Groundsmen at clubs and schools need to mow sports pitches every night without a driver. We are a specialist maker selling through dealers, and we need a battery robot mower that steers itself by RTK satellite positioning.

It lives outdoors all season, in rain and wet clippings. It must notice people and goalposts, and must also sense the buried boundary wire that some grounds keep. Two people load it into a van, and it passes through pitch-side gates. Blades are changed on site and repairs are done at the dealer, both with hand tools.

It must use our existing charging docks. Their arm reaches in from either side of the mower with two spring contacts, one 47 mm above the other, centred 195 mm above the ground. The contacts need at least 150 mm of straight conductor to land on. The dock charges a 26.4 V battery at 14 A.

| Need | Target or limit |
|---|---|
| Volume | 600 a year |
| Cutting width | at least 900 mm, no uncut strips |
| Cutting height, set remotely | at least 25 to 85 mm |
| Uneven ground | no scalping on a hump 50 mm high and 900 mm long, cutting at 30 mm |
| Working speed | at least 0.9 m/s |
| Slope | 25% |
| Run per charge | 1.8 h at a mean draw of 275 W |
| Recharge | within 100 minutes |
| Overall width | at most 1,450 mm |
| Mass with battery | at most 80 kg |
| Safety | IEC 60335-2-107; blades stop when the machine is lifted or its stop is used |
| Build cost | at most €4,500 |

## Design

**What the hump does to the cutter**

The hump settles the cutting layout. An arc 50 mm high over 900 mm has a radius of about 2 m. One 900 mm disc would span all of it and dig in, because it has only 30 mm in hand. Three discs of 322 mm would each dip by 322²/(8 × 2,050) = 6.3 mm. Five cutting circles of 233 mm dip 3.3 mm, so I take five small heads, each free to rise by itself.

At a pitch of 200 mm they cut 4 × 200 + 233 = 1,033 mm and overlap by 33 mm. Overlapping circles can't stand in one row. With the rows 131 mm apart, neighbours' centres are 239 mm apart and the circles clear each other by 6 mm.

Setting all five between the tyres would need 1,053 mm there. With two 96 mm tyres and the 269 mm that arches, skirt, bumper and contacts add, the machine would be 1,514 mm wide, which is over the limit. So three heads stand ahead of the wheels and two behind them, in the gap between the tyres. The tyres' outer faces are 1,016 mm apart, inside the cut.

**Letting a head rise**

Each head hangs on two 100 mm arms, 32 mm apart, so it stays level as it rises. A free-turning aluminium disc under the blades meets the ground first. From its edge to the blade tips the line rises about 16°, and the hump's steepest part is 13°.

A tension spring runs diagonally across the parallelogram. With the arms level it pulls about 34 N, which lifts 34 × 32/105 = 10 N, roughly half the head's weight by my estimate. The lift stays between 8 and 12 N over the whole travel.

Five straps set the height. They wind on drums on one cross tube and go slack when a head rides up. Every bracket has a strap tab front and rear, so both rows meet the straps on one line and one tube serves all five. Even if the straps had to carry each head's full weight of about 18 N, without the springs' help, the tube would need 5 × 18 × 0.0285 = 2.6 N m. A 2 N m worm gearmotor through a 40:16 belt gives about 4.8 N m, and the worm holds the height without power.

The travel is 20 to 100 mm of cut. At the top, the cutting disc passes 7.6 mm under the lower arm's web. A nose on each hanger cheek stops the head 4 mm higher, with 5 mm left.

Each cutter is a direct-drive brushless motor at 3,000 rpm, rated 0.18 N m. Three folding blades pull outward with about 54 N each (5.9 g at 92 mm radius). They are stamped from 420 stainless, hardened, and ground on both edges so that they cut either way round.

**Climbing and turning on turf**

A steered axle would drag its tyres in a tight turn. Two driven rear wheels and four casters can turn on the spot.

I budget 72 kg. On a 25% slope gravity takes 171 N, and soft turf perhaps 55 N more. At a 225 mm wheel radius that is 25 N m per wheel. The 200 W motors with 70:1 planetary gearboxes give 35 N m rated and 60 N m peak. At 42.5 rpm the mower does 1.0 m/s.

At peak torque the 6 × 6 key presses on the aluminium hub with 6,000 N over 75 mm², or 80 MPa. The gearbox's own bearings carry the wheel, so its supplier must confirm the overhung load.

On a bank, shorted motors alone would let a standing mower creep. A spring-applied 0.5 N m brake behind each motor holds it: that is 35 N m at the wheel, where the 25% slope asks for 171 × 0.225/2 = 19 N m. Opening takes 7 W each; half the voltage, and so a quarter of the power, then keeps both open with 3.5 W. With the brakes on, the mower can't be pushed, so two people lift its tail and roll it on the casters.

Each caster leg is one bent 12 mm stainless rod that serves as swivel pin, fork and axle. I estimate 30% of the weight, 212 N, on the casters. If one wheel takes it all, the leg sees about 70 MPa. A threefold shock brings that to about 210 MPa, around the yield of soft 304, so the rod is ordered cold-drawn, with a yield of at least 350 MPa. A kerb test is still to be done.

**Keeping it under 80 kg and €4,500**

The frame is 5052 aluminium sheet, lasered and bent, with sawn 6063 tubes. It comes to about 14 kg. Steel sheet of equal bending stiffness would weigh twice that and take the mower to 86 kg. Bolts through the tubes get spacers, so tightening can't crush the walls.

The drive housing is a folded channel across the machine. A gearmotor enters from each end, and the 376 mm left between the motors takes seven driver boards at 50 mm pitch. The brake behind each motor is only 48 mm thick, so it reaches 15 mm over the last board and stays 21 mm above it. To change that board, its neighbour comes out first. One board design drives both wheels and all five cutters.

The cover is rotomoulded HDPE, two 3 mm skins making a wall 24 mm deep, or 46 mm under the rear step. Injection moulding would give finer detail, but every €100,000 of tooling adds €56 to each cover over three years. Rotomoulding asks for generous radii and for holes drilled afterwards. Sleeves carry the cover bolts' clamping force through the hollow wall.

The smaller pieces follow their numbers and shapes. At 3,000 a year the motor cases are die-cast and then bored. Rims and cutting discs are moulded in glass-filled nylon, which asks for draft and even walls. Spindles, caps and hubs are turned.

**Energy and the dock**

With 3.5 W for the open brakes, the run needs 278.5 × 1.8/26.4 = 19.0 Ah. The dock can return 14 × 100/60 = 23.3 Ah in the time allowed. A bought 19.2 Ah LiFePO4 pack lies between the two.

Both flanks carry two 5 mm stainless bars, 47 mm apart. On the right they stand on a moulded plate whose round fins guide the dock's arm; on the left they are bare. The charging relay keeps the bars dead away from the dock.

**Stopping, sensing and keeping dry**

The whole red lid, 303 mm wide, is the stop. Pressing or opening it breaks the coil of the relay that feeds the motors. The drivers' logic stays alive and brakes the motors by shorting them, and the same cut closes the wheels' spring brakes.

The cover sits on four rubber mounts that can rise 8 mm in their posts. Lifting it opens each inductive sensor's gap from 4.5 to 12.5 mm, beyond the 6 mm range. A shove from the front slides the front seats off their sensors. Five sonars look ahead, a switch strip follows the skirt, and a coil at the nose senses the wire. The satellite antenna sits on the electrical box, under the plastic cover.

Foam gaskets close the housing and the electrical box. Cables enter through glands, and a membrane vent lets the housing breathe. Cutter cables arch to the heads with slack. Two trunk cables loop up to the cover, so it can be raised before it is unplugged.

**Building and servicing**

Housing, rails, tray, frame plate, front beam and casters go together first. Driver boards, gearmotors and the height shaft follow. Heads are built aside and hung, then levelled by drawing their straps through the clamps. Deck, electrical box, battery, wheels and the finished cover close the machine. For a blade change, each screw comes out through a 15 mm hole in the glide disc, by a 4 mm key, while an 8 mm spanner holds its nut. Reaching the nuts on site is still to be tried. Cutter motors have glued stators and pressed bearings, so the dealer swaps them whole.

**Check against the brief**

- Cutting width: met on straight runs, 1,033 mm with 33 mm overlaps. In bends tighter than about 0.9 m the stagger of the rows uses up the overlap and can leave strips, so the controller cuts in straight lanes. Where it must follow a curve, it keeps to a radius of 1.2 m or more, which leaves 6 mm of overlap.
- Cutting height: met, 20 to 100 mm.
- Hump: the travel is there, 74 mm from a 30 mm cut to the stop. Scalping is to be tested on turf.
- Speed: met, 1.0 m/s.
- Slope: torque met, 25 of 35 N m. Grip on wet grass is to be tested; it needs a friction of about 0.47.
- Run time: 507 Wh/(275 + 3.5) W = 1.82 h, met on paper with a new battery. There is almost no reserve for ageing or heavy grass: a 2% loss of capacity already misses 1.8 h. A larger pack, within the dock's 23.3 Ah, must be fitted before release.
- Recharge: 19.2/14 = 1.37 h, or 82 minutes, met at full current; the taper at the end is to be tested.
- Dock: met, 47 mm pitch, 195 mm height and 186 mm of straight bar.
- Overall width: met, about 1,285 mm over bumper and fins.
- Mass: met, 72.4 kg.
- Loading into a van: not shown. Two people would lift 36 kg each, and the model has no handles yet; handles or a ramp must be settled.
- Blades stopping: the lid and a lifted cover both cut the motors' relay, but the run-on time isn't worked out. A lift by the frame leaves the cover on its mounts, so it needs a sensor of its own.
- Safety standard, weather sealing, RTK steering, and the sensing of people, goalposts and boundary wire: to be tested.
- Cost: not costed; a priced parts list must be set against the €4,500. The rotomoulded cover, the folded frame and the shared driver board serve it.

One weak spot stays open: the casters run ahead of the blades and press down grass that is still to be cut. The buyer has yet to be asked whether tracks may show; if not, the casters must move.

design.py (build123d, millimetres) builds the pieces and their assembly, and ends with product, the parts list, where each made piece names the folder of its shop programs. Its other words: bodies: what moves as one, the first standing still; joins: how the copies of a body hold; joints: a tree, each at 0 in the pose drawn; stops: copies that meet at the end of a range; loops: pins that close a linkage; couples: gears, screws, belts and cables; rolls: how it runs on the floor; springs: their two ends; cables: drawn only; order: each copy with the way it comes from, and how far; show: about six seconds of the product at work; along: threaded on before the wire is fixed; slings: cloth or cord fast to two bodies; bends: pressed aside as the other moves; yearly: how many are made in a year; spec: the ratings, loads, sizes and flows of such a product; drives: what moves each axis. Part 1 of 4:

FILE: design.py
"""RTK turf mower with five floating cutter heads. The nose points to -y; the origin lies on the floor under the drive axle."""
import math
from functools import cache

from build123d import *


# Cover: two rotomoulded skins, the outer one and the liner
WALL, LINER, STEP_LINER = 3, 24, 46  # wall of each skin; depth of the liner under the deck and under the rear step
SKIRT_Z, SKIRT_DRAFT, SILL_Z, SILL_FROM, SILL_TO = 52, 2, 109, -122, -55
NOTCH_X, NOTCH_RAMP, NOTCH_Z, RIM_R = 392, 14, 62, 8.5
FLANK_X, FLANK_Y, FLANK_TOE, FLANK_END = 614, -170, 4, 165
NOSE = [(0, -776), (187, -765), (338, -734), (437, -686), (517, -610), (586, -463), (613, -310), (FLANK_X, FLANK_Y)]
SHOULDER_Z, SHOULDER_R, NOSE_SLOPE, FLANK_SLOPE, CREASE_R = 269, 3600, 54, 26, 14
DECK_TOP, DECK_R = (-20, 358), 4300
STEP_TOP, STEP_R, STEP_FOOT, STEP_PLAN_R, STEP_SLOPE = (260, 421), 3900, (-215, 355), 1000, 45
STEP_BACK = [(301, 0), (288, 225), (125, 475)]
ARCH_Z, ARCH_R, ARCH_DRAFT, ARCH_EDGE = 215, 300, 3, 18
ARCH_SIDES = [(339, 0), (572, 0), (544, 540), (364, 540)]
TOWER_PLAN, TOWER_Z, TOWER_DRAFT = [(98, -20), (157, 302)], 429, 1.2
TOWER_BROW = [(112, TOWER_Z), (103, 455), (55, 454), (-100, 402)]
WELL_PLAN, WELL_Z = [(75, 64), (76, 130), (107, 130), (135, 283)], 398
GRIP_NOTCH, DRAIN = [(38, 415), (55, TOWER_Z)], (58, 84)  # finger room under the lid's rear edge; the well's drains
DOME, DOME_R = (0, 28, 443), 19
NOSE_SONARS = [((0, -760, 263), 0), ((402, -696, 273), 26)]  # middle of the face, and its turn outward
STEP_SONAR, SONAR_TILT, BOSS_R = ((246, -188, 397), 8), 4, 35
SONAR_D, SONAR_HOLE, SONAR_CELL = 50, 42, 24
FRONT_BOLT, REAR_BOLT, SLEEVE_D = (348, -545), (285, 94), 14
BUMPER_Z, BUMPER_H, BUMPER_T, BUMPER_END, CLIP_L, CLIP_T = 122, 32, 23, -100, 30, 1
CONTACT_Y, CONTACT_Z, BAR_L, BAR_PITCH, BAR_D, BAR_BEND, BAR_LEG = -45, 195, 198, 47, 5, 6, 42
PLATE_T, PLATE_WALL, PLATE_KNEE, PLATE_SLOPE, FIN_H, FIN_R, FINS = 22, 3, 70, 47, 26, 300, [(-20, 56), (-30, -43)]
PLATE_PLAN = [(-178, -82), (30, -82), (52, -53), (128, -53), (128, 150), (-178, 150)]
PLATE_SCREWS, PLATE_TOP_SCREWS = [(-160, -64), (-160, 40), (113, -38), (113, 50)], [(-60, 103), (35, 110)]
PLATE_FILLET, BOSS_FILLET, BAR_SLOT = PLATE_WALL / 2, 1, 1.5  # inside corners; the slots take up the scatter of the bent bars' length
RIVET_NUT_D = 7

# Stop lid and console
LID_PLAN, LID_Z, LID_TOP, LID_R, LID_RECESS = [(72.5, 69), (72.5, 116), (124, 116), (156, 308)], 433, (335, 485), 1150, 11
PIVOT_Y, PIVOT_Z, PIVOT_D, PIVOT_L, LID_OPEN, LID_PRESSED = 92, 446, 8, 236, 137, -1.1
HINGE_T, HINGE_SCREWS = 1.5, [(-38, 83), (38, 83)]
DIMPLES, DIMPLE_D, DIMPLE_DEPTH = [(-52, 180), (52, 180)], 30, 12  # stiffen the lid's underside
CONSOLE_Y, CONSOLE, KEYPAD_Z, THUMB_X, THUMB_Y = 192, (184, 98, 7), 9, 104, 260
BEZEL_PLAN, BEZEL_H, BEZEL_WALL, WINDOW = [(100, 137), (126, 277)], 26, 2.5, (174, 88)
LID_MAGNETS = [(-42, 248), (42, 248)]

# Drive
AXLE_Z, WHEEL_X, WHEEL_W, RIM_D, RIM_FACE, RIM_WALL, LUG_H, LUGS, SPOKES = 225, 460, 96, 412, 44, 4, 6, 36, 8
HUB_BORE, HUB_D, HUB_FLANGE, HUB_PCD, HUB_BOLTS, HUB_L, HUB_SEAT, KEY = 20, 44, 104, 80, 4, 66, 60, 6
GEAR_RATIO, GEARBOX_D, GEARBOX_L, MOTOR_L, GEAR_PCD, GEAR_PILOT = 70, 80, 92, 100, 65, 35
BRAKE_D, BRAKE_L = 48, 30  # the holding brake behind each drive motor reaches over the outer driver board

# Frame of aluminium sheet and tube
SHEET, THICK, HEAVY = 3, 4, 6
RAIL_X, RAIL, RAIL_Z, RAIL_FROM, RAIL_TO, TUBE_WALL = 300, 30, 140, -572, 214, 2
BOX_X, BOX_Y, BOX_Z, BOX_TOP, BOX_LIP, END_X, END_T = 396, 65, RAIL_Z + RAIL, 280, 94, 380, 12
BOX_BOLTS_Y, END_SCREWS_Z, DECK_BOLTS_X, DECK_BOLT_Y, DECK_Z = (-38, 38), (196, 254), [122 * k for k in range(-3, 4)], 82, BOX_TOP + SHEET
BEAM_X, BEAM_Y, BEAM_W, BEAM_H = 410, -552, 40, 50
SPACER = {5.3: 8, 6.6: 10, 9: 12}  # bore and outside of the spacers that keep bolts from crushing what is hollow
FRAME_Z, FRAME_TOP, FRAME_BOLTS_X, FRAME_BOLT_Z = BOX_Z + BEAM_H, BOX_Z + BEAM_H + THICK, (-335, -125, 125, 335), 198
BATTERY, BATTERY_PLAY, BATTERY_Y, TRAY_BOLTS_Y, HOLD_DOWN_X = (280, 108, 110), 0.4, 152, (122, 182), 162
CASTERS_X, CASTER_Y, CASTER_D, CASTER_W, TRAIL, CASTER_BOLT = (-280, -93, 93, 280), -622, 100, 25, 38, 20
LEG_D, LEG_TOP, LEG_KNEE, LEG_SIDE, LEG_END, LEG_BEND, FORK_Z, FORK_BUSH = 12, 249, 106, 44, -27, 18, 140, 18
COIL_Y, COIL_Z, COIL_SCREW = -690, 140, 28
MOUNT_D, MOUNT_H, SEAT_D, SEAT_T, POST_W, POST_BOLT, POST_FOOT, SENSOR_OFF, SENSOR_TAIL = 30, 30, 60, 3, 52, 12, 58, 24, 11.5
MOUNT_LIFT, MOUNT_FLATS = 8, 13  # a lifted cover draws its mounts up from the posts, and their seats leave the sensors

# Cutter heads, measured from the blades' plane
CUT, CUT_LOW, CUT_HIGH, HEAD_PITCH, CUT_R = 60, 20, 100, 200, 116.5
TAB_Y, TAB_W, TAB_Z, STRAP_W, STRAP_T, CLAMP_X, CLAMP_Z = 63, 56, 118, 25, 1, 19, 110
STRAP_Y, STAGGER = -290, 2 * (TAB_Y + STRAP_T) + SHEET
HEADS = [(k * HEAD_PITCH, STRAP_Y + STAGGER / 2 * (1 if k % 2 else -1)) for k in range(-2, 3)]
DISC_R, DISC_WALL, BLADE_R, BLADE, BLADES, BLADE_HOLE, BLADE_ACCESS = 100, 3.5, 80, (50, 18, 1), 3, 8.3, 15
CASE_Z, CASE_TOP, CASE_R, CAP_TOP, CAP_PCD, CAP_BORE, GLAND_OFF = 20, 84, 45, 92, 80, 66, 23
LOWER_BEARING, UPPER_BEARING, GLIDE_BEARING, SEAL_Z, STATOR_Z, STATOR_L, STATOR_D, ROTOR_BORE = 28, 79, -5, 22, 44, 26, 64, 14
DISC_SEAT, DISC_FLATS, SPINDLE_END = 17, 8, -14
SEAT_6001, SEAT_608, JOURNAL = 14.01, 10.992, 6.005  # radii of the bearing seats: H7, N7 and k5
BOND, WAVE, CIRCLIP = 0.03, 0.7, (23, 1.1)  # glue gap of stator and rotor; room for the wave spring; groove to DIN 472
GLIDE_R, GLIDE_T, GLIDE_Z, GLIDE_DOME, GLIDE_PCD = 98, 2, -7, 8, 54
CHEEK_X, PIN_Y, PINS_Z, PIN_D, ARM_L, ARM_GAP, BUSH_D, BUSH_RIB = 51, -54, (48, 80), 8, 100, 2, 11, 0.2
ARM_W, ARM_WEB, ARM_RELIEF, OVERTRAVEL, STOP_NOSE = 24, 24, (3, 7), 4, 10  # the float's stop lies a little above the highest cut
FLOAT_STOP = round(math.degrees(math.asin((CUT_HIGH + OVERTRAVEL - CUT) / ARM_L)), 1)
PIN_GRIP = CHEEK_X + ARM_GAP + SHEET + 1
HANGER_BOLT, HANGER_WEB, DEFLECTOR_BOLTS = 22, 22, [(-16, 62), (16, 62)]
SPRING_D, SPRING_WIRE, SPRING_COILS, SPRING_FREE, SPRING_TENSION = 14, 1.6, 37, 84, 10  # the last is its initial tension in N
HOOK_PAST = (PIN_D + SPRING_WIRE) / 2  # each hook bears on the far side of its pin
SPRING_L = round(math.hypot(ARM_L, PINS_Z[1] - PINS_Z[0]) + 2 * HOOK_PAST, 1)

# Height setting
DRUM_D, DRUM_FLANGE, DRUM_W, TUBE_D, TUBE_X, TUBE_Z, TUBE_BUSH, WRAP = 56, 62, 31, 30, 420, 262, 36, 120
TUBE_Y, BEARER_X, BEARER_W, BEARER_BOLTS = STRAP_Y + (DRUM_D + STRAP_T) / 2, 380, 68, [(-26, -24), (-26, 24)]
BELT_X, BELT_W, BELT_SPAN, BELT_PITCH, TEETH = 84, 16, 116, 5, (40, 16)
LIFT_Y, LIFT_X, LIFT_SCREWS, LIFT_BOLTS = TUBE_Y + BELT_SPAN, 66, [(-20, -10), (20, -10), (0, 21)], [(26, -18), (26, 18)]

# Electrics
VOLTS, BOARD_T, STANDOFF = 26.4, 1.6, 8
DRIVER, DRIVER_HOLES, DRIVERS_X = (46, 104), [(-18, -34), (18, 34)], [50 * k for k in range(-3, 4)]
MAIN, MAIN_X, MAIN_HOLES, FUSE_AT = (140, 100), -2, [(x, y) for x in (-64, 64) for y in (-44, 44)], (47, -42)
HOOD, HOOD_WALL, HOOD_FLANGE, HOOD_SCREWS, HOOD_BOSS = (260, 130, 48), 3, (296, 152), [(x, y) for x in (-140, 140) for y in (-45, 45)], 9
GASKET, GASKET_SET = 3, 2  # soft closed-cell EPDM foam (ASTM D1056 2A1), free and squeezed
LIP_Z = BOX_TOP - GASKET_SET
RECEIVER, RECEIVER_SCREWS, DECK_SLOT_X, DECK_SLOT = (-100, 0), [(0, -26), (0, 26)], 100, (40, 96)
GLAND_Z, FRONT_GLANDS = 248, [-168, -140, -112, -84, -20, 8, 112, 140, 168]
DECK_GLANDS, HARNESS_GLAND, BATTERY_GLAND, VENT_X = [(-168, 10), (168, 10), (-168, -50)], (-168, -20), 168, 210
SWITCH_X, SWITCH_Y, SWITCH_BODY = 230, 178, (40, 40, 34)  # on the battery tray, knob down, where a hand reaches it under the rear skirt
ANTENNA_Y, JUNCTION, JUNCTION_AT, JUNCTION_SCREWS = 20, (100, 50, 24), (-266, -35), [(-35, 0), (35, 0)]
JAM_NUT, TERMINAL_T, TERMINAL_L, TERMINAL_D = 2.5, 0.8, 18, 5.6  # a charging lead's ring terminal is clamped between two nuts
TIE_HOLE, TIE_BORE, TIE_Z, SKIRT_TIE_Z = 6.5, 9, 7, 215
DECK_TIES = [(430, -320, 180), (140, -320, 180), (-150, -320, 160), (-430, -320, 0), (200, -580, 170), (-50, -540, 150), (-250, -420, 100)]  # x, y and the leads' heading
DRIVER_PLUGS = {"supply in": (0, 47), "supply on": (0, 37), "bus": (-14, 31), "hall": (18, -42), "motor": (0, -45)}
MAIN_PLUGS = {"battery": (63, -28), "drivers": (63, -8), "charge": (63, 12), "lift": (64, 29), "bus": (24, -4), "cover": (24, 36), "coil": (24, -12),
              **{f"sensor {k + 1}": (24, y) for k, y in enumerate((-20, -28, 20, 12))}, "encoder": (24, 28), "receiver": (-62, -15)}


LOW, HIGH = (Align.CENTER, Align.CENTER, Align.MIN), (Align.CENTER, Align.CENTER, Align.MAX)
SIDES = (1, -1)


def sin(a):
    return math.sin(math.radians(a))


def cos(a):
    return math.cos(math.radians(a))


def tan(a):
    return math.tan(math.radians(a))


def both(half):
    """The right half of an outline, followed by its mirror image."""
    return [*half, *[(-x, y) for x, y in half[::-1]]]


def circle_of(pcd, count, start=0):
    return [(pcd / 2 * cos(start + 360 * k / count), pcd / 2 * sin(start + 360 * k / count)) for k in range(count)]


def shifted(points, inset):
    """An anticlockwise polygon with its sides moved inward, all alike or each by its own amount."""
    corners, out = [Vector(p) for p in points], []
    inset = inset if isinstance(inset, list) else [inset] * len(corners)
    for k, p in enumerate(corners):
        a, b = (p - corners[k - 1]).normalized(), (corners[(k + 1) % len(corners)] - p).normalized()
        q = p + (b * inset[k - 1] - a * inset[k]) / a.cross(b).Z
        out.append((q.X, q.Y))
    return out


def rounded(points, radii=0, inset=0):
    """A polygon with a radius at each corner."""
    points = shifted(points, inset) if inset else points
    radii = radii if isinstance(radii, list) else [radii] * len(points)
    if sum(a[0] * b[1] - a[1] * b[0] for a, b in zip(points, points[1:] + points[:1])) < 0:
        points, radii = points[::-1], radii[::-1]
    with BuildSketch() as sketch:
        Polygon(*points, align=None)
        for p, r in zip(points, radii):
            if r:
                fillet(sketch.vertices().sort_by_distance((*p, 0))[0], r)
    return sketch.sketch


def folded(path, t, r=None):
    """The section of a bent sheet that lies to the left of path, with an inside radius r."""
    r, line = r or t + (t >= 3), [Vector(p) for p in path]
    left = [Vector(0, 0, 1).cross((b - a).normalized()) for a, b in zip(line, line[1:])]
    mitres = [left[0], *[(a + b) / (1 + a.dot(b)) for a, b in zip(left, left[1:])], left[-1]]
    outside = [a.cross(b).Z > 0 for a, b in zip(left, left[1:])]
    far = [((p + m * t).X, (p + m * t).Y) for p, m in zip(line, mitres)]
    return rounded(list(path) + far[::-1], [0, *[r + t * o for o in outside], 0, 0, *[r + t * (not o) for o in outside[::-1]], 0])


def turned(profile, radii=0):
    """A profile of (radius, z), ready to revolve about Z."""
    return Plane.XZ * rounded(profile, radii)


def along(at, way, x=None):
    """A place whose Z points along way."""
    return Location(Plane(at, x_dir=x, z_dir=way) if x else Plane(at, z_dir=way))


def holes(plane, points, d, depth=12):
    """Holes through the part that is being built, square to plane and reaching depth to each side of it."""
    with Locations(plane), Locations(*points):
        Cylinder(d / 2, 2 * depth, mode=Mode.SUBTRACT)


# ---- Cover. t is how far a surface lies inside the outer skin, g how far it lies inside the mould face that forms it.
def eased(radius, g):
    """A small radius on the free side of the wall, where the melt rounds corners more than the mould does."""
    return radius + g * (1 if g > 0 else 0.8)


def stations(end, count=16):
    """Points of the skirt's outline from one flank round the nose to the other, each with its outward direction."""
    nose = Edge.make_spline([(*p, 0) for p in NOSE], tangents=[(1, 0, 0), (-sin(FLANK_TOE), cos(FLANK_TOE), 0)])
    side = [(nose @ (k / count), (nose % (k / count)).cross(Vector(0, 0, 1))) for k in range(count + 1)]
    steps = round((end - FLANK_Y) / 60)
    side += [(Vector(FLANK_X, FLANK_Y) + Vector(-tan(FLANK_TOE), 1) * ((end - FLANK_Y) * k / steps), Vector(cos(FLANK_TOE), sin(FLANK_TOE))) for k in range(1, steps + 1)]
    return [(Vector(-p.X, p.Y), Vector(-out.X, out.Y)) for p, out in side[:0:-1]] + side


def on_skirt(p, out, z, t=0):
    return p - out * ((z - SKIRT_Z) * tan(SKIRT_DRAFT) + t) + Vector(0, 0, z)


def crown_z(y, top, radius, t=0):
    return top[1] - radius + math.sqrt((radius - t) ** 2 - (y - top[0]) ** 2)


def crowned(y0, y1, top, radius, t, floor=0):
    """A side view whose upper edge is an arc with its highest point at top."""
    arc = [(y, crown_z(y, top, radius, t)) for y in (y0, (y0 + y1) / 2, y1)]
    with BuildSketch(Plane.YZ) as sketch:
        with BuildLine():
            ThreePointArc(*arc)
            Polyline(arc[2], (y1, floor), (y0, floor), arc[0])
        make_face()
    return sketch.sketch


def hull(t, g):
    """Skirt, shoulder and deck."""
    rings, end = [[], [], []], 250
    for p, out in stations(end):
        z = SHOULDER_Z - (p.Y - FLANK_Y) ** 2 / (2 * SHOULDER_R)
        slope = FLANK_SLOPE + (NOSE_SLOPE - FLANK_SLOPE) * ((end - p.Y) / (end - NOSE[0][1])) ** 2.3
        crease, top = z + (t - t / sin(slope)) / (1 / tan(slope) - tan(SKIRT_DRAFT)), DECK_TOP[1] + 7
        rings[0].append(on_skirt(p, out, 20, t))
        rings[1].append(on_skirt(p, out, crease, t))
        rings[2].append(on_skirt(p, out, z, (top - z) / tan(slope) + t / sin(slope)) + Vector(0, 0, top - z))
    wires = [Wire([Edge.make_spline(r, parameters=list(range(len(r)))), Edge.make_line(r[-1], r[0])]) for r in rings]
    tail = Plane((590, FLANK_END, SILL_Z), z_dir=(0.6, 0.8, 0.16)).offset(-t)
    with BuildPart() as part:
        add(Solid.make_loft(wires, ruled=True))
        extrude(crowned(-800, 300, DECK_TOP, DECK_R, t), 700, both=True, mode=Mode.INTERSECT)
        fillet([e for e in part.edges() if e.length > 1500 and e.center().Z > 150], CREASE_R - g)
        split(bisect_by=tail, keep=Keep.BOTTOM)
        face = max(part.faces().filter_by(GeomType.PLANE), key=lambda f: f.normal_at().dot(tail.z_dir))
        fillet([e for e in face.edges() if e.center().X > 560 - t and e.center().Z > 30], 9 - g)
        split(bisect_by=Plane((0, 160 - t, 340), z_dir=(0, 0.8, 0.6)), keep=Keep.BOTTOM)
    return part.part


def arch(t, g):
    r = ARCH_R - t
    y, z = r * cos(ARCH_DRAFT), ARCH_Z + r * sin(ARCH_DRAFT)
    foot = y + (z - 10) * tan(ARCH_DRAFT)
    with BuildPart() as part:
        with BuildSketch(Plane.YZ.offset(300)):
            with BuildLine():
                ThreePointArc((-y, z), (0, ARCH_Z + r), (y, z))
                Polyline((y, z), (foot, 10), (-foot, 10), (-y, z))
            make_face()
        extrude(amount=300, dir=(1, 0, 0))
        extrude(Plane.XZ * rounded(ARCH_SIDES, 0, [0, t, t, t]), 400, both=True, mode=Mode.INTERSECT)
        fillet([e for e in part.edges() if e.center().Z > 60 and e.bounding_box().size.X < 50], (ARCH_EDGE if t == g else 10) - g)
    return part.part


def step(t, g):
    """The raised rear deck between the arches; its liner lies deeper, under the console's well."""
    liner = t != g
    back, foot = t + 8 * liner, STEP_PLAN_R - t / sin(STEP_SLOPE)
    with BuildPart() as part:
        extrude(crowned(-400, 400, STEP_TOP, STEP_R, g + STEP_LINER * liner), 420, both=True)
        extrude(Plane.YZ * rounded([(-400, 0), *STEP_BACK, (-400, STEP_BACK[-1][1])], 0, [0, back, t, 0, 0]), 500, both=True, mode=Mode.INTERSECT)
        with Locations((0, STEP_FOOT[0] + STEP_PLAN_R, STEP_FOOT[1] - 400)):
            Cone(foot + 400 / tan(STEP_SLOPE), foot - 100 / tan(STEP_SLOPE), 500, align=LOW, rotation=(0, 0, 90), mode=Mode.INTERSECT)
        fillet([e for e in part.edges() if e.center().Z > 200 and e.bounding_box().size.X > 800], 24 - g)
    return part.part


def tower(g):
    """The console's housing, with the brow that carries the lid's hinge."""
    top = 470
    with BuildPart() as part:
        loft([Plane.XY.offset(z) * rounded(both(TOWER_PLAN), [r - t for r in (60, 24, 24, 60)], t) for z, t in ((0, g - top * tan(TOWER_DRAFT)), (top, g))], ruled=True)
        side = rounded([(-100, -30), (400, -30), (400, TOWER_Z), *TOWER_BROW], [0, 0, 0, 8 + g, 10 - g, 150 - g, 0], g)
        extrude(Plane.YZ * side, 300, both=True, mode=Mode.INTERSECT)
        notch = rounded(both([*GRIP_NOTCH, (80, TOWER_Z), (80, top)]), [14 + g, 14 - g, 0, 0, 0, 0, 14 - g, 14 + g], [-g, -g, 0, 0, 0, -g, -g, -g])
        extrude(Plane.XZ.offset(-200) * notch, 200, dir=(0, 1, 0), mode=Mode.SUBTRACT)
        rim = [e for e in part.edges() if e.bounding_box().min.Z > 400 and not (abs(e.center().X) < 90 and 150 < e.center().Y < 290)]
        fillet([e for e in rim if e.bounding_box().size.X < 100 or not 0 < e.center().Y < 200], eased(8, -g))
    return part.part


def well(g):
    with BuildPart() as part:
        radii = [[7 + t, 14 - t, 9 + t, 12 + t] for t in (g, g + 1.5)]
        loft([Plane.XY.offset(z) * rounded(both(WELL_PLAN), r + r[::-1], -t - 1e-9) for z, t, r in zip((WELL_Z - g, 470), (g, g + 1.5), radii)], ruled=True)
        fillet(part.faces().sort_by(Axis.Z)[0].edges(), 5 + g)
    return part.part


def nose_boss(g):
    with BuildPart() as part:
        with Locations((0, 0, -g)):
            Cone(BOSS_R + 6 - g, BOSS_R - g, 90, align=HIGH, rotation=(0, 0, 90))
        fillet(part.faces().sort_by(Axis.Z)[-1].edges(), eased(9, -g))
    return part.part


def step_boss(g):
    """A hood that stands on the deck and sinks into the rear step."""
    with BuildPart() as part:
        with BuildSketch(Plane.XY.rotated((-8, 0, 0)).offset(20)):
            with BuildLine():
                top = CenterArc((0, -1), BOSS_R + 1 - g, 12, 156)
                Polyline(top @ 1, top @ 1 + top % 1 * 110, top @ 0 - top % 0 * 110, top @ 0)
            make_face()
        extrude(amount=-250)
        split(bisect_by=Plane.XY.offset(-g), keep=Keep.BOTTOM)
        fillet([e for e in part.faces().sort_by(Axis.Z)[-1].edges() if e.center().Y > -80], eased(9, -g))
    return part.part


def facing(at, turn, tilt=0, side=1):
    """A sonar's face: Z looks forward, turned outward and tilted up."""
    turn *= side
    return along((side * at[0], at[1], at[2]), (sin(turn) * cos(tilt), -cos(turn) * cos(tilt), sin(tilt)), (cos(turn), sin(turn), 0))


def blend(part, body, radius, mode=Mode.ADD, where=lambda e: e.bounding_box().max.Z > 45):
    """Adds a body to the part that is being built, or cuts it out, and rounds the edges where the two meet."""
    before = part.part
    add(body, mode=mode)
    fillet(list(filter(where, new_edges(before, body, combined=part.part))), radius)


def main_form(t, g):
    with BuildPart() as part:
        add(hull(t, g))
        blend(part, step(t, g), 14 + g, where=lambda e: e.bounding_box().size.X > 800 and e.center().Y < 0 and e.center().Z > 100)
        blend(part, arch(t, g), eased(10 if t == g else 8, g))
    return part.part


def outer_skin(g):
    with BuildPart() as part:
        add(main_form(g, g))
        blend(part, tower(g), 6 + g)
        blend(part, Solid.make_sphere(DOME_R - g).moved(Location(DOME, (0, 0, 90))), 6 + g)
        blend(part, well(g), eased(7, -g), Mode.SUBTRACT)
        for at, turn in NOSE_SONARS:
            blend(part, nose_boss(g).moved(facing(at, turn, SONAR_TILT)), 6 + g)
        blend(part, step_boss(g).moved(facing(*STEP_SONAR)), 7 + g)
    return part.part


def under_rim(g):
    """All that lies below the cover's lower edge: it is higher beside the wheels and across the nose."""
    sill = [(-900, -10), (400, -10), (400, SILL_Z), (SILL_TO, SILL_Z), (SILL_FROM, SKIRT_Z), (-900, SKIRT_Z)]
    notch = both([(700, 0), (700, SKIRT_Z), (NOTCH_X + NOTCH_RAMP, SKIRT_Z), (NOTCH_X, NOTCH_Z)])
    with BuildPart() as part:
        extrude(Plane.YZ * rounded(sill, [0, 0, 0, 25 + g, 25 - g, 0], -g), 750, both=True)
        extrude(Plane.XZ.offset(560) * rounded(notch, [0, 0, 14 - g, 14 + g, 14 + g, 14 - g, 0, 0], -g), 300, dir=(0, -1, 0))
    return part.part


def cover_half(g):
    """The left half of the room in the mould (g = 0), or of the hollow between the skins (g = WALL)."""
    with BuildPart() as part:
        add(outer_skin(g))
        split(bisect_by=Plane.YZ)
        add(under_rim(g), mode=Mode.SUBTRACT)
        add(main_form(LINER - g, -g), mode=Mode.SUBTRACT)
        rim = [e for f in part.faces() if f.bounding_box().max.Z < SILL_Z + g + 1 and f.normal_at().Z < -0.5 for e in f.edges()]
        fillet([e for e in rim if rim.count(e) == 1 and e.bounding_box().max.X > 1], eased(RIM_R, -g))
    return part.part


@cache
def cover_form(g):
    with BuildPart() as part:
        add(cover_half(g))
        mirror(about=Plane.YZ)
    return part.part


def on_flank(side, y=CONTACT_Y, z=CONTACT_Z):
    """A place on the flat flank: Z points outward, Y up."""
    out = Vector(cos(FLANK_TOE), sin(FLANK_TOE))
    p = on_skirt(Vector(FLANK_X - (y - FLANK_Y) * tan(FLANK_TOE), y), out, z)
    return along((side * p.X, p.Y, p.Z), (side * out.X, out.Y, tan(SKIRT_DRAFT)), (-out.Y, side * out.X, 0))


def on_crown(x, y, top, radius):
    """A place on the deck or the rear step, square to it."""
    z = crown_z(y, top, radius)
    return along((x, y, z), (0, y - top[0], z - top[1] + radius), (1, 0, 0))


SONARS = [facing(at, turn, tilt, s) for (at, turn), tilt in ((NOSE_SONARS[0], SONAR_TILT), (NOSE_SONARS[1], SONAR_TILT), (STEP_SONAR, 0)) for s in SIDES[: 1 + bool(turn)]]
FRONT_SEATS = [on_crown(s * FRONT_BOLT[0], FRONT_BOLT[1], DECK_TOP, DECK_R) for s in SIDES]
REAR_SEATS = [on_crown(s * REAR_BOLT[0], REAR_BOLT[1], STEP_TOP, STEP_R) for s in SIDES]
CLIPS = [on_flank(s, BUMPER_END - CLIP_L / 2, BUMPER_Z) for s in SIDES]
BARS = [on_flank(s) * Pos(0, k * BAR_PITCH / 2, 0) for s in SIDES for k in SIDES]
BAR_STUDS = [bar * Pos(k * BAR_L / 2, 0, 0) for bar in BARS for k in SIDES]
LEAD_STUDS = {1: 180, 3: 180, 4: 0, 6: 0}  # the front studs take the leads, and their lugs are turned ahead
ARCH_FACE = Plane((-ARCH_SIDES[1][0], 0, 0), z_dir=(-ARCH_SIDES[2][1], 0, ARCH_SIDES[1][0] - ARCH_SIDES[2][0]))
ARCH_BEHIND = Plane(on_flank(-1).inverse() * ARCH_FACE.location)  # the right arch's face, as the contact plate meets it
PLATE_FEET = [(*p, 0) for p in PLATE_SCREWS] + [tuple(Axis((*p, 0), (0, 0, 1)).intersect(ARCH_BEHIND)) for p in PLATE_TOP_SCREWS]
THUMBS = [Pos(s * THUMB_X, THUMB_Y, WELL_Z) for s in SIDES]
PIVOT = along((0, PIVOT_Y, PIVOT_Z), (1, 0, 0))
SONAR_LEADS = [Pos(s * STEP_SONAR[0][0], -120, 315) * Rot(180, 0, 0) for s in SIDES]
BUMPER_LEAD = on_flank(-1, BUMPER_END - 2 * CLIP_L, BUMPER_Z)
SKIRT = stations(BUMPER_END)
ON_SKIRT = [along(on_skirt(p, out, BUMPER_Z), (out.X, out.Y, tan(SKIRT_DRAFT))) for p, out in SKIRT]
RAIL_SCREWS = [ON_SKIRT[len(SKIRT) // 2 + k] for k in (-13, -9, -5, 0, 5, 9, 13)]  # hold the bumper's rail from inside
WEEPS = [along(on_skirt(*SKIRT[len(SKIRT) // 2 + 12 * s], SKIRT_Z, LINER / 2), (0, 0, -1)) for s in SIDES]
CONSOLE_LEAD = Pos(0, CONSOLE_Y - 35, WELL_Z)
# The junction box hangs under the rear step, and ties in the liner keep its leads off the tyres and the heads
JUNCTION_SEAT = on_crown(*JUNCTION_AT, STEP_TOP, STEP_R) * Pos(0, 0, -STEP_LINER) * Rot(0, 180, 0)
JUNCTION_NUTS = [JUNCTION_SEAT * Pos(*p) for p in JUNCTION_SCREWS]
TIES = [on_crown(x, y, DECK_TOP, DECK_R) * Pos(0, 0, -LINER) * Rot(0, 0, heading) * Rot(180, 0, 0) for x, y, heading in DECK_TIES]
for p, out in [SKIRT[len(SKIRT) // 2 + 14 * s] for s in SIDES]:
    normal = Vector(out.X, out.Y, tan(SKIRT_DRAFT))
    TIES += [along(on_skirt(p, out, SKIRT_TIE_Z, LINER), -normal, normal.cross(Vector(0, -1, 1)).cross(normal))]
RIVET_NUTS = [*CLIPS, *[on_flank(-1) * Pos(*p) for p in PLATE_FEET], *THUMBS, *JUNCTION_NUTS]

# What is drilled after moulding: place, diameter, depth
COVER_HOLES = [
    *[(p, SONAR_HOLE, 5) for p in SONARS],
    *[(p * Pos(0, 0, -30), 10, 36) for p in SONARS[:3]],  # sonar leads
    *[(p, 10, 52) for p in SONAR_LEADS],
    *[(p, SLEEVE_D, LINER + 3) for p in FRONT_SEATS],
    *[(p, SLEEVE_D, STEP_LINER + 3) for p in REAR_SEATS],
    *[(p, BAR_D - 0.1, 7) for p in BAR_STUDS],
    *[(p, 4.5, 7) for p in RAIL_SCREWS],
    *[(p * Pos(0, 0, -LINER) * Rot(180, 0, 0), d, 7) for places, d in ((BAR_STUDS, SPACER[5.3]), (RAIL_SCREWS, 9)) for p in places],
    *[(p, 4, 7) for p in WEEPS],
    *[(Pos(s * DRAIN[0], DRAIN[1], WELL_Z), 6, 32) for s in SIDES],
    *[(p, RIVET_NUT_D, 7) for p in RIVET_NUTS],
    *[(p, TIE_HOLE, 7) for p in TIES],
    (BUMPER_LEAD, 7, LINER + 3),
    (CONSOLE_LEAD, 12, 42),
    *[(along((s * (PIVOT_L / 2 + 2), PIVOT_Y, PIVOT_Z), (s, 0, 0)), PIVOT_D - 0.1, 46) for s in SIDES],
]


def drill(places):
    """Holes, each from its place inward, through the part that is being built."""
    add([Solid.make_cylinder(d / 2, depth + 2).moved(place * Pos(0, 0, -depth)) for place, d, depth in places], mode=Mode.SUBTRACT)


def make_cover():
    with BuildPart() as part:
        add(cover_form(0))
        add(cover_form(WALL), mode=Mode.SUBTRACT)
        drill(COVER_HOLES)
    return part.part


@cache
def lid_form(g):
    radii = [9 - g, 3 + g, 10 - g, 26 - g]
    tray = both([(106, 134), (132, 288)])
    with BuildPart() as part:
        extrude(Plane.XY.offset(LID_Z + g) * rounded(both(LID_PLAN), radii + radii[::-1], g), 100)
        with Locations((0, LID_TOP[0], LID_TOP[1] - LID_R)):
            Sphere(LID_R - g, rotation=(0, 90, 0), mode=Mode.INTERSECT)
        fillet([e for f in part.faces() if abs(f.normal_at().Z) > 0.5 for e in f.edges()], 7 - g)
        lean = g * tan(22.5)
        recess = [Plane.XY.offset(LID_Z + g + z) * rounded(tray, 18 + lean - t, t - lean) for z, t in ((-2, -2), (LID_RECESS, LID_RECESS))]
        blend(part, Solid.make_loft([s.wire() for s in recess], ruled=True), 6 - g, Mode.SUBTRACT)
        fillet(min(part.faces().filter_by(Plane.XY), key=lambda f: abs(f.center().Z - LID_Z - LID_RECESS - g)).edges(), 2 + g)
        r, taper = DIMPLE_D / 2, DIMPLE_DEPTH * tan(20)
        dimple = rounded([(0, -DIMPLE_DEPTH), (r + taper, -DIMPLE_DEPTH), (r - taper, DIMPLE_DEPTH), (0, DIMPLE_DEPTH)], [0, 0, 3 + g, 0], [0, -g, -g, 0])
        for p in DIMPLES:
            blend(part, Pos(*p, LID_Z + LID_RECESS) * Solid.revolve((Plane.XZ * dimple).face(), 360, Axis.Z), 5 - g, Mode.SUBTRACT)
    return part.part


HINGE_NUTS = [along((*p, LID_Z), (0, 0, -1)) for p in HINGE_SCREWS]
CATCHES = [along((s * THUMB_X, THUMB_Y, LID_Z + LID_RECESS), (0, 0, -1)) for s in SIDES]
STOP_MAGNETS = [along((*p, LID_Z + LID_RECESS), (0, 0, -1), (1, 0, 0)) for p in LID_MAGNETS]
LID_NUTS = HINGE_NUTS + CATCHES + STOP_MAGNETS
LID_HOLES = [
    *[(p, RIVET_NUT_D, 7) for p in LID_NUTS],
    *[(along((s * LID_PLAN[0][0], PIVOT_Y, PIVOT_Z), (s, 0, 0)), PIVOT_D + 0.5, 9) for s in SIDES],
]


def make_stop_lid():
    with BuildPart() as part:
        add(lid_form(0))
        add(lid_form(WALL), mode=Mode.SUBTRACT)
        drill(LID_HOLES)
    return part.part


def make_hinge_strip():
    x, low, ear = LID_PLAN[0][0] + 0.8 + HINGE_T, LID_Z - PIVOT_Z - HINGE_T, PIVOT_D
    with BuildPart() as part:
        extrude(Plane.XZ * folded([(-x, ear), (-x, low), (x, low), (x, ear)], HINGE_T), 30, both=True)
        extrude(Plane.YZ * rounded([(-18, low), (14, low), (14, low + 6), (7, ear), (-7, ear), (-18, low + 6)], [0, 0, 0, 6, 6, 0]), 100, both=True, mode=Mode.INTERSECT)
        holes(Plane.YZ, [(0, 0)], PIVOT_D + 0.3, 100)
        holes(Plane.XY.offset(low), [(u, v - PIVOT_Y) for u, v in HINGE_SCREWS], 5.5)
    return part.part


def make_hinge_pin():
    with BuildPart() as part:
        Cylinder(PIVOT_D / 2, PIVOT_L)
        chamfer(part.edges().filter_by(GeomType.CIRCLE), 0.5)
    return part.part


def tapered(outline, radius, z0, z1, inset=0, draft=1.5):
    """A block that narrows upward, or widens if draft is negative; inset counts at z = 0."""
    ends = [(z, inset + z * tan(draft)) for z in (z0, z1)]
    return Solid.make_loft([(Plane.XY.offset(z) * rounded(outline, radius - t, t)).wire() for z, t in ends], ruled=True)


def oblong(w, h, y=0):
    return both([(w / 2, y - h / 2), (w / 2, y + h / 2)])


def make_bezel():
    top, window = BEZEL_H - BEZEL_WALL, oblong(*WINDOW, CONSOLE_Y)
    screws = [(s * THUMB_X, THUMB_Y) for s in SIDES]
    with BuildPart() as part:
        add(tapered(both(BEZEL_PLAN), 14, 0, BEZEL_H))
        fillet(part.faces().sort_by(Axis.Z)[-1].edges(), 3)
        add(tapered(both(BEZEL_PLAN), 14, -1, top, BEZEL_WALL), mode=Mode.SUBTRACT)
        fillet(part.faces().filter_by(Plane.XY).sort_by(Axis.Z)[-2].edges(), 1)
        add(tapered(window, 10, CONSOLE[2], top + 1, -BEZEL_WALL, -1.5))
        with Locations(*screws):
            Cone(5, 5.5, top + 1, align=LOW)
        ceiling = min(part.faces().filter_by(Plane.XY), key=lambda f: abs(f.center().Z - top))
        fillet([e for wire in ceiling.inner_wires() for e in wire.edges()], BEZEL_WALL / 2)
        with Locations(*screws):
            Cone(3.2, 2.8, BEZEL_H, align=LOW, mode=Mode.SUBTRACT)
        add(tapered(window, 10, 0, BEZEL_H + 1, 0, -1.5), mode=Mode.SUBTRACT)
    return part.part


def make_sonar_holder():
    """A soft grommet: it snaps into the outer skin, holds the cell between two lips and keeps the cover's noise from it."""
    r, seat, cell, back = SONAR_D / 2, SONAR_HOLE / 2, SONAR_CELL / 2, -WALL - 0.2
    with BuildPart() as part:
        revolve(turned([(r, 0), (r - 0.1, 3), (cell + 2, 3), (cell - 0.5, -2.4), (cell - 0.5, -3), (cell, -3), (cell - 0.2, -20), (cell - 4, -20), (cell - 4, -22), (cell + 2, -22), (cell + 2.4, -2), (cell + 3.4, 0.5),
                        (seat - 2.2, 0.5), (seat - 2, -9), (seat - 0.6, -9), (seat + 0.7, back - 0.6), (seat + 0.7, back), (seat, back), (seat, 0)], [0, 1.5, 1] + [0] * 16), Axis.Z)
    return part.part


def fin_section(t):
    """Two crescents with round crests guide the charging arm on to the bars."""
    foot, shoulder = (FIN_R - 40, 10 - t), (FIN_R - 5, 5.6 - t)
    flank = Vector(shoulder) - Vector(foot)
    with BuildSketch(Plane.XZ) as sketch:
        with BuildLine():
            sides = Polyline(shoulder, foot, (foot[0], -foot[1]), (shoulder[0], -shoulder[1]))
            Spline(shoulder, (FIN_R - t, 0), sides @ 1, tangents=[flank, (-flank.X, flank.Y)])
        make_face()
    return sketch.sketch.face()


@cache
def plate_body(t):
    """The contact plate's outside (t = 0), or what lies t inside it. Z points away from the flank."""
    knee = Plane((0, PLATE_KNEE, PLATE_T), z_dir=(0, cos(PLATE_SLOPE), sin(PLATE_SLOPE)))
    fin = Solid.revolve(fin_section(t), 360, Axis.Z)
    fins = Part([fin.moved(Location((u, v, PLATE_T + FIN_H - FIN_R), (90, 0, 0))).split(Plane.XY.offset(PLATE_T - t - 1)) for u, v in FINS])
    with BuildPart() as part:
        ends = [(z, t + z * tan(1.5)) for z in (-70, PLATE_T - t)]
        loft([Plane.XY.offset(z) * rounded(PLATE_PLAN, [14 - k, 14 - k, 8 + k, 10 - k, 0, 0], k + 1e-9) for z, k in ends], ruled=True)
        split(bisect_by=knee.offset(-t), keep=Keep.BOTTOM)
        if t:
            fillet([e for f in part.faces() if f.normal_at().Z > 0.5 for e in f.edges()], PLATE_FILLET)
            add(fins)
        else:
            blend(part, fins, PLATE_FILLET, where=None)
    return part.part


def plate_seat(gap):
    """The flank, shoulder and arch of the cover, which the plate's rim follows."""
    with BuildPart() as part:
        extrude(Plane.YZ.rotated((0, 0, 2)) * rounded([(-200, gap), (-200, -200), (73 + 200 * tan(30), -200), (73, gap)]), 300, both=True)
        with Locations(ARCH_BEHIND.offset(gap + 1)):
            Box(900, 900, 150, align=HIGH)
    return part.part


def slotted(foot, top, height):
    """A drafted post or hole, drawn out along the bars."""
    with BuildPart() as part:
        with BuildSketch():
            SlotCenterToCenter(BAR_SLOT, foot)
        extrude(amount=height, taper=math.degrees(math.atan((foot - top) / 2 / height)))
    return part.part


def make_contact_plate():
    studs = [Pos(u * BAR_L / 2, v * BAR_PITCH / 2) for u in SIDES for v in SIDES]
    well, recess = Solid.make_cone(8, 8 + 40 * tan(1.5), 40), revolved([(0, 0), (5.6, 0), (5.6 + 40 * tan(1.5), 40), (0, 40)], [0, 0.8, 0, 0])
    wells = [(Pos(u, v, w - 1) * well).intersect(plate_body(1))[0].split(ARCH_BEHIND.offset(0.02) if w else Plane.XY.offset(0.02)) for u, v, w in PLATE_FEET]
    posts = [p * slotted(10, 11, PLATE_T - 1).solid() for p in studs]  # the bars are drawn tight against these
    with BuildPart() as part:
        add(plate_body(0))
        add(plate_body(PLATE_WALL), mode=Mode.SUBTRACT)
        add(plate_seat(0.5), mode=Mode.SUBTRACT)
        blend(part, Part(wells + posts), BOSS_FILLET, where=None)
        with Locations(*[(u, v, w + PLATE_WALL) for u, v, w in PLATE_FEET]):
            add(recess, mode=Mode.SUBTRACT)
            Cylinder(2.75, 12, mode=Mode.SUBTRACT)
        with Locations(*studs):
            add(slotted(BAR_D + 1, BAR_D + 0.5, PLATE_T + 1), mode=Mode.SUBTRACT)
    return part.part


def staple(leg):
    return [(-BAR_L / 2, 0, -leg), (-BAR_L / 2, 0, 0), (BAR_L / 2, 0, 0), (BAR_L / 2, 0, -leg)]


def rod(corners, radius, d):
    path = Wire(FilletPolyline(*corners, radius=radius).edges())
    with BuildPart() as part:
        with BuildSketch(Plane(path @ 0, z_dir=path % 0)):
            Circle(d / 2)
        sweep(path=path)
    return part.part


def make_contact_bar():
    return rod(staple(BAR_LEG), BAR_BEND, BAR_D)


def make_plate_bar():
    return rod(staple(BAR_LEG + PLATE_T), BAR_BEND, BAR_D)


def make_bumper_clip():
    h, t = BUMPER_H / 2 + CLIP_T, BUMPER_T + CLIP_T
    with BuildPart() as part:
        extrude(Plane.YZ * folded([(h, 1), (h, t), (-h, t), (-h, 1)], CLIP_T, 12), CLIP_L / 2, both=True)
        holes(Plane.XY.offset(t), [(0, 0)], 5.5)
    return part.part


def make_cover_sleeve(length):
    with BuildPart() as part:
        Cylinder(SLEEVE_D / 2 - 0.1, length, align=HIGH)
        chamfer(part.edges().filter_by(GeomType.CIRCLE), 0.5)
        Hole(4.25)
    return part.part


def make_front_sleeve():
    return make_cover_sleeve(LINER)


def make_rear_sleeve():
    return make_cover_sleeve(STEP_LINER)


# ---- Frame
def square_tube(w, h, length):
    """A tube along Y, standing on z = 0."""
    with BuildPart() as part:
        with BuildSketch(Plane.XZ), Locations((0, h / 2)):
            RectangleRounded(w, h, 3)
            RectangleRounded(w - 2 * TUBE_WALL, h - 2 * TUBE_WALL, 1, mode=Mode.SUBTRACT)
        extrude(amount=length / 2, both=True)
    return part.part


RAIL_Y = (RAIL_FROM + RAIL_TO) / 2
RAIL_HOLES = [(y - RAIL_Y, 6.6) for y in BOX_BOLTS_Y + TRAY_BOLTS_Y] + [(BEAM_Y - RAIL_Y, 9)]
BEAM_BOLTS_X = sorted([x + s * CASTER_BOLT for x in (*CASTERS_X, 0) for s in SIDES])


def make_rail():
    with BuildPart() as part:
        add(square_tube(RAIL, RAIL, RAIL_TO - RAIL_FROM))
        for y, d in RAIL_HOLES:
            holes(Plane.XY, [(0, y)], d, 40)
            holes(Plane.XY, [(0, y)], SPACER[d] + 0.5)
    return part.part


def make_front_beam():
    with BuildPart() as part:
        add(square_tube(BEAM_W, BEAM_H, 2 * BEAM_X))
        holes(Plane.XY, [(0, x) for x in BEAM_BOLTS_X], 9, 60)
        holes(Plane.XY, [(0, x) for x in BEAM_BOLTS_X], SPACER[9] + 0.5)
    return part.part


DECK_BOLTS = [(x, s * DECK_BOLT_Y) for x in DECK_BOLTS_X for s in SIDES]
DRIVER_POSTS = [(x + u, v) for x in DRIVERS_X for u, v in DRIVER_HOLES]


def make_drive_housing():
    lip, wall = LIP_Z - SHEET - BOX_Z, Plane.XZ.offset(BOX_Y)
    with BuildPart() as part:
        extrude(Plane.YZ * folded([(-BOX_LIP, lip), (-BOX_Y, lip), (-BOX_Y, 0), (BOX_Y, 0), (BOX_Y, lip), (BOX_LIP, lip)], SHEET), BOX_X, both=True)
        holes(Plane.XY, [(s * RAIL_X, y) for s in SIDES for y in BOX_BOLTS_Y], 6.6)
        holes(Plane.XY, DRIVER_POSTS, 4.2)
        holes(Plane.XY.offset(lip), DECK_BOLTS, 8.7)
        holes(Plane.XZ, [(s * (END_X + END_T / 2), z - BOX_Z) for s in SIDES for z in END_SCREWS_Z], 6.6, 70)
        holes(wall, [(x, FRAME_BOLT_Z - BOX_Z) for x in FRAME_BOLTS_X], 6.6)
        holes(wall, [(x, GLAND_Z - BOX_Z) for x in FRONT_GLANDS], 12.3)
        holes(Plane.XZ.offset(-BOX_Y), [(BATTERY_GLAND, GLAND_Z - BOX_Z)], 16.3)
        holes(Plane.XZ.offset(-BOX_Y), [(VENT_X, GLAND_Z - BOX_Z)], 12.3)
    return part.part


END_W, END_H = BOX_Y - SHEET, AXLE_Z - BOX_Z - SHEET
EAR_R, EAR_PLAY, EAR_TIP = 2 * SHEET + 1, 0.2, 0.8  # an ear at each upper corner follows the bend of the housing's lip
END_TAPS = [(along((s * END_W, z - AXLE_Z, END_T / 2), (s, 0, 0)), 6, 13) for s in SIDES for z in END_SCREWS_Z]


def end_plate_blank():
    top = LIP_Z - AXLE_Z
    root = top - EAR_R + EAR_PLAY
    tip = END_W + EAR_R - math.sqrt(EAR_R ** 2 - (top - EAR_TIP - root) ** 2)
    with BuildPart() as part:
        extrude(rounded(both([(END_W, -END_H), (END_W, root), (tip, root), (tip, top)]), [4.5, *[0] * 6, 4.5]), END_T)
        holes(Plane.XY, [(s * (END_W + EAR_R), root) for s in SIDES], 2 * EAR_R, 20)
        holes(Plane.XY, [(0, 0)], GEAR_PILOT, 20)
        holes(Plane.XY, circle_of(GEAR_PCD, 4, 45), 6.6, 20)
    return part.part


def make_end_plate():
    """Closes the drive housing up to its gasket and carries a gearbox by its pilot, with the shaft seal in the same bore."""
    with BuildPart() as part:
        add(end_plate_blank())
        drill(END_TAPS)
        drill([(p, 5, depth + 3) for p, d, depth in END_TAPS])
    return part.part


def post_top(seat, liner):
    return seat * Pos(0, 0, -liner - SEAT_T - MOUNT_H)


FRONT_TOPS, REAR_TOPS = [post_top(p, LINER) for p in FRONT_SEATS], [post_top(p, STEP_LINER) for p in REAR_SEATS]
FRONT_POSTS = [Location((p.position.X, p.position.Y, FRAME_TOP), (0, 0, 180)) for p in FRONT_TOPS]
REAR_POSTS = [Pos(p.position.X, p.position.Y, DECK_Z) for p in REAR_TOPS]
POST_HOLES = [(s * POST_BOLT, -POST_FOOT) for s in SIDES]
FRONT_POST_BOLTS, REAR_POST_BOLTS = [[p * Pos(*h) for p in posts for h in POST_HOLES] for posts in (FRONT_POSTS, REAR_POSTS)]
MAIN_POSTS = [(MAIN_X + u, v) for u, v in MAIN_HOLES]
RECEIVER_POSTS = [(RECEIVER[0] + u, RECEIVER[1] + v) for u, v in RECEIVER_SCREWS]


def plan_of(places):
    return [(p.position.X, p.position.Y) for p in places]


def make_deck():
    with BuildPart() as part:
        extrude(rounded(oblong(2 * BOX_X, 2 * BOX_LIP), 5), SHEET)
        holes(Plane.XY, DECK_BOLTS, 6.6)
        holes(Plane.XY, plan_of(REAR_POST_BOLTS), 8.7)
        holes(Plane.XY, HOOD_SCREWS, 5.4)
        holes(Plane.XY, MAIN_POSTS + RECEIVER_POSTS, 4.2)
        extrude(Pos(DECK_SLOT_X, 0) * rounded(oblong(*DECK_SLOT), 8), SHEET, mode=Mode.SUBTRACT)
        holes(Plane.XY, DECK_GLANDS, 12.3)
        holes(Plane.XY, [HARNESS_GLAND], 16.3)
    return part.part


def post(foot, top):
    """A Z-shaped bracket whose top lies parallel to the cover above it. It carries a sensor, and a rubber mount whose hexagon spacer slides in it without turning."""
    seat = Plane(foot.inverse() * top)
    rise, slope = seat.origin.Z, -seat.z_dir.Y / seat.z_dir.Z
    seat = Plane(seat.origin, x_dir=(1, 0, 0), z_dir=seat.z_dir)
    with BuildPart() as part:
        extrude(Plane.YZ * folded([(38, rise + 38 * slope), (-35, rise - 35 * slope), (-35, THICK), (-POST_FOOT - 13, THICK)], THICK), POST_W / 2, both=True)
        holes(Plane.XY, POST_HOLES, 6.6)
        extrude(seat * rounded(circle_of((MOUNT_FLATS + 0.6) / cos(30), 6), 0.5), 2 * THICK, both=True, mode=Mode.SUBTRACT)
        holes(seat, [(0, SENSOR_OFF)], 8.4)
    return part.part


def make_front_post():
    return post(FRONT_POSTS[0], FRONT_TOPS[0])


def make_rear_post():
    return post(REAR_POSTS[0], REAR_TOPS[0])


HEAD_PLACES = [Pos(x, y, CUT) for x, y in HEADS]
HANGER_Y = PIN_Y - ARM_L
HANGER_BOLTS = [(x + s * HANGER_BOLT, y + HANGER_Y) for x, y in HEADS for s in SIDES]
BEARERS = [Location((s * BEARER_X, TUBE_Y, FRAME_TOP), (0, 0, 90 - 90 * s)) for s in SIDES]
LIFT = Pos(LIFT_X, LIFT_Y, FRAME_TOP)
PLATE_BOLTS = [p * Pos(*h) for p in BEARERS for h in BEARER_BOLTS] + [LIFT * Pos(*h) for h in LIFT_BOLTS]

def make_frame_plate():
    """Spans from the drive housing to the front beam. The heads hang under it and rise into its windows."""
    front, back = BEAM_Y - BEAM_W / 2, -BOX_Y - 9
    outline = both([(BEAM_X + 10, front), (455, front + 35), (455, -470), (325, -445), (325, TUBE_Y - BEARER_W / 2), (BEARER_X, TUBE_Y - BEARER_W / 2), (BEARER_X, -200), (350, -170), (350, back)])
    windows = [(0, -352, 150, 190), (4, -160, 128, 110), *[(s * 205, y, 140, h) for s in SIDES for y, h in ((-222, 230), (-462, 100))]]
    with BuildPart() as part:
        extrude(rounded(outline, [6] * 8 + [0, 0] + [6] * 8), THICK)
        extrude(Plane.YZ * folded([(-BOX_Y, FRAME_BOLT_Z - FRAME_Z - 13), (-BOX_Y, THICK), (back - 5, THICK)], THICK), 350, both=True)
        for x, y, w, h in windows:
            extrude(Pos(x, y) * rounded(oblong(w, h), 15), THICK, mode=Mode.SUBTRACT)
        holes(Plane.XY, [(x, BEAM_Y) for x in BEAM_BOLTS_X], 9)
        holes(Plane.XY, HANGER_BOLTS + plan_of(PLATE_BOLTS + FRONT_POST_BOLTS), 6.6)
        holes(Plane.XZ.offset(BOX_Y), [(x, FRAME_BOLT_Z - FRAME_Z) for x in FRAME_BOLTS_X], 6.6)
    return part.part


def make_battery_tray():
    y = BATTERY[1] / 2 + BATTERY_PLAY + SHEET
    with BuildPart() as part:
        extrude(Plane.YZ * folded([(-y, 28), (-y, 0), (y, 0), (y, 28)], SHEET), RAIL_X + RAIL / 2, both=True)
        holes(Plane.XY, [(s * RAIL_X, v - BATTERY_Y) for s in SIDES for v in TRAY_BOLTS_Y] + [(s * HOLD_DOWN_X, 0) for s in SIDES], 6.6)
        holes(Plane.XY, [(SWITCH_X, SWITCH_Y - BATTERY_Y)], 22.3)
    return part.part


def make_battery_strap():
    x, h, foot = BATTERY[0] / 2 + BATTERY_PLAY, BATTERY[2] + GASKET_SET, HOLD_DOWN_X + 12
    with BuildPart() as part:
        extrude(Plane.XZ * folded([(-foot, 0), (-x, 0), (-x, h), (x, h), (x, 0), (foot, 0)], 2), 18, both=True)
        holes(Plane.XY, [(s * HOLD_DOWN_X, 0) for s in SIDES], 6.6)
    return part.part


def make_caster_bracket():
    top, web = FRAME_TOP + HEAVY, -34
    with BuildPart() as part:
        extrude(Plane.YZ * folded([(BEAM_Y - CASTER_Y + 16, top), (web, top), (web, FORK_Z), (20, FORK_Z)], HEAVY), 45, both=True)
        extrude(Plane.XZ * rounded(both([(24, FORK_Z - 1), (24, FORK_Z + 20), (45, top - 20), (45, top + 1)])), 100, both=True, mode=Mode.INTERSECT)
        holes(Plane.XY, [(0, 0)], FORK_BUSH, 300)
        holes(Plane.XY.offset(top), [(s * CASTER_BOLT, BEAM_Y - CASTER_Y) for s in SIDES], 9)
    return part.part


LEG = [(0, 0, LEG_TOP), (0, 0, LEG_KNEE), (LEG_SIDE, 0, LEG_KNEE), (LEG_SIDE, TRAIL, CASTER_D / 2), (LEG_END, TRAIL, CASTER_D / 2)]


def make_caster_leg():
    """One bent rod, ordered cold-drawn, is swivel pin, fork and axle."""
    return rod(LEG, LEG_BEND, LEG_D)


SWIVEL_BUSH_SIZES, TUBE_BUSH_SIZES = (LEG_D + 0.2, FORK_BUSH + 0.06, 9, 26, 3), (TUBE_D + 0.4, TUBE_BUSH + 0.06, 10, 46, 4)


def flanged_bush(bore, d, length, flange_d, flange_t):
    """Its flange stands on z = 0; the body points down and ends in a lead-in."""
    with BuildPart() as part:
        revolve(turned([(bore / 2, -length), (d / 2 - 0.4, -length), (d / 2, 0.6 - length), (d / 2, 0), (flange_d / 2, 0), (flange_d / 2, flange_t), (bore / 2, flange_t)]), Axis.Z)
    return part.part


def make_swivel_bush():
    return flanged_bush(*SWIVEL_BUSH_SIZES)


def make_coil_bracket():
    top = FRAME_TOP + SHEET
    with BuildPart() as part:
        extrude(Plane.YZ * folded([(BEAM_Y + 16, top), (COIL_Y, top), (COIL_Y, COIL_Z - 24)], SHEET), 38, both=True)
        holes(Plane.XY.offset(top), [(s * CASTER_BOLT, BEAM_Y) for s in SIDES], 9)
        holes(Plane.XZ.offset(-COIL_Y), [(s * COIL_SCREW, COIL_Z) for s in SIDES], 5.5)
    return part.part


def make_hood():
    """The lid of the electrical box; the deck is its floor."""
    plan = oblong(*HOOD[:2])
    with BuildPart() as part:
        add(tapered(plan, 16, 0, HOOD[2], draft=2))
        fillet(part.faces().sort_by(Axis.Z)[-1].edges(), 6)
        blend(part, tapered(oblong(*HOOD_FLANGE), 14, 0, HOOD_WALL, draft=2), 1.5, where=lambda e: e.center().Z > 1)
        add(tapered(plan, 16, -1, HOOD[2] - HOOD_WALL, HOOD_WALL, 2), mode=Mode.SUBTRACT)
        fillet(part.faces().filter_by(Plane.XY).sort_by(Axis.Z)[-2].edges(), 6 - HOOD_WALL)
        with Locations(*HOOD_SCREWS):  # feet that limit the gasket's squeeze
            Cone(HOOD_BOSS / 2 - 0.1, HOOD_BOSS / 2, GASKET_SET, align=HIGH)
        holes(Plane.XY, HOOD_SCREWS, 4.5, 4)
        holes(Plane.XY.offset(HOOD[2]), [(0, ANTENNA_Y)], 12.4, 4)
    return part.part


HOOD_GASKET = (HOOD_FLANGE, 14, (HOOD[0] - 2 * HOOD_WALL, HOOD[1] - 2 * HOOD_WALL), 13, HOOD_SCREWS, HOOD_BOSS + 0.5)
DECK_GASKET = ((2 * BOX_X, 2 * BOX_LIP), 5, (2 * END_X, 2 * BOX_Y), 4, DECK_BOLTS, SPACER[6.6] + 0.5)


def gasket(size, radius, window, window_radius, points, d):
    with BuildPart() as part:
        extrude(rounded(oblong(*size), radius), GASKET)
        extrude(rounded(oblong(*window), window_radius), GASKET, mode=Mode.SUBTRACT)
        holes(Plane.XY, points, d)
    return part.part


def make_hood_gasket():
    return gasket(*HOOD_GASKET)
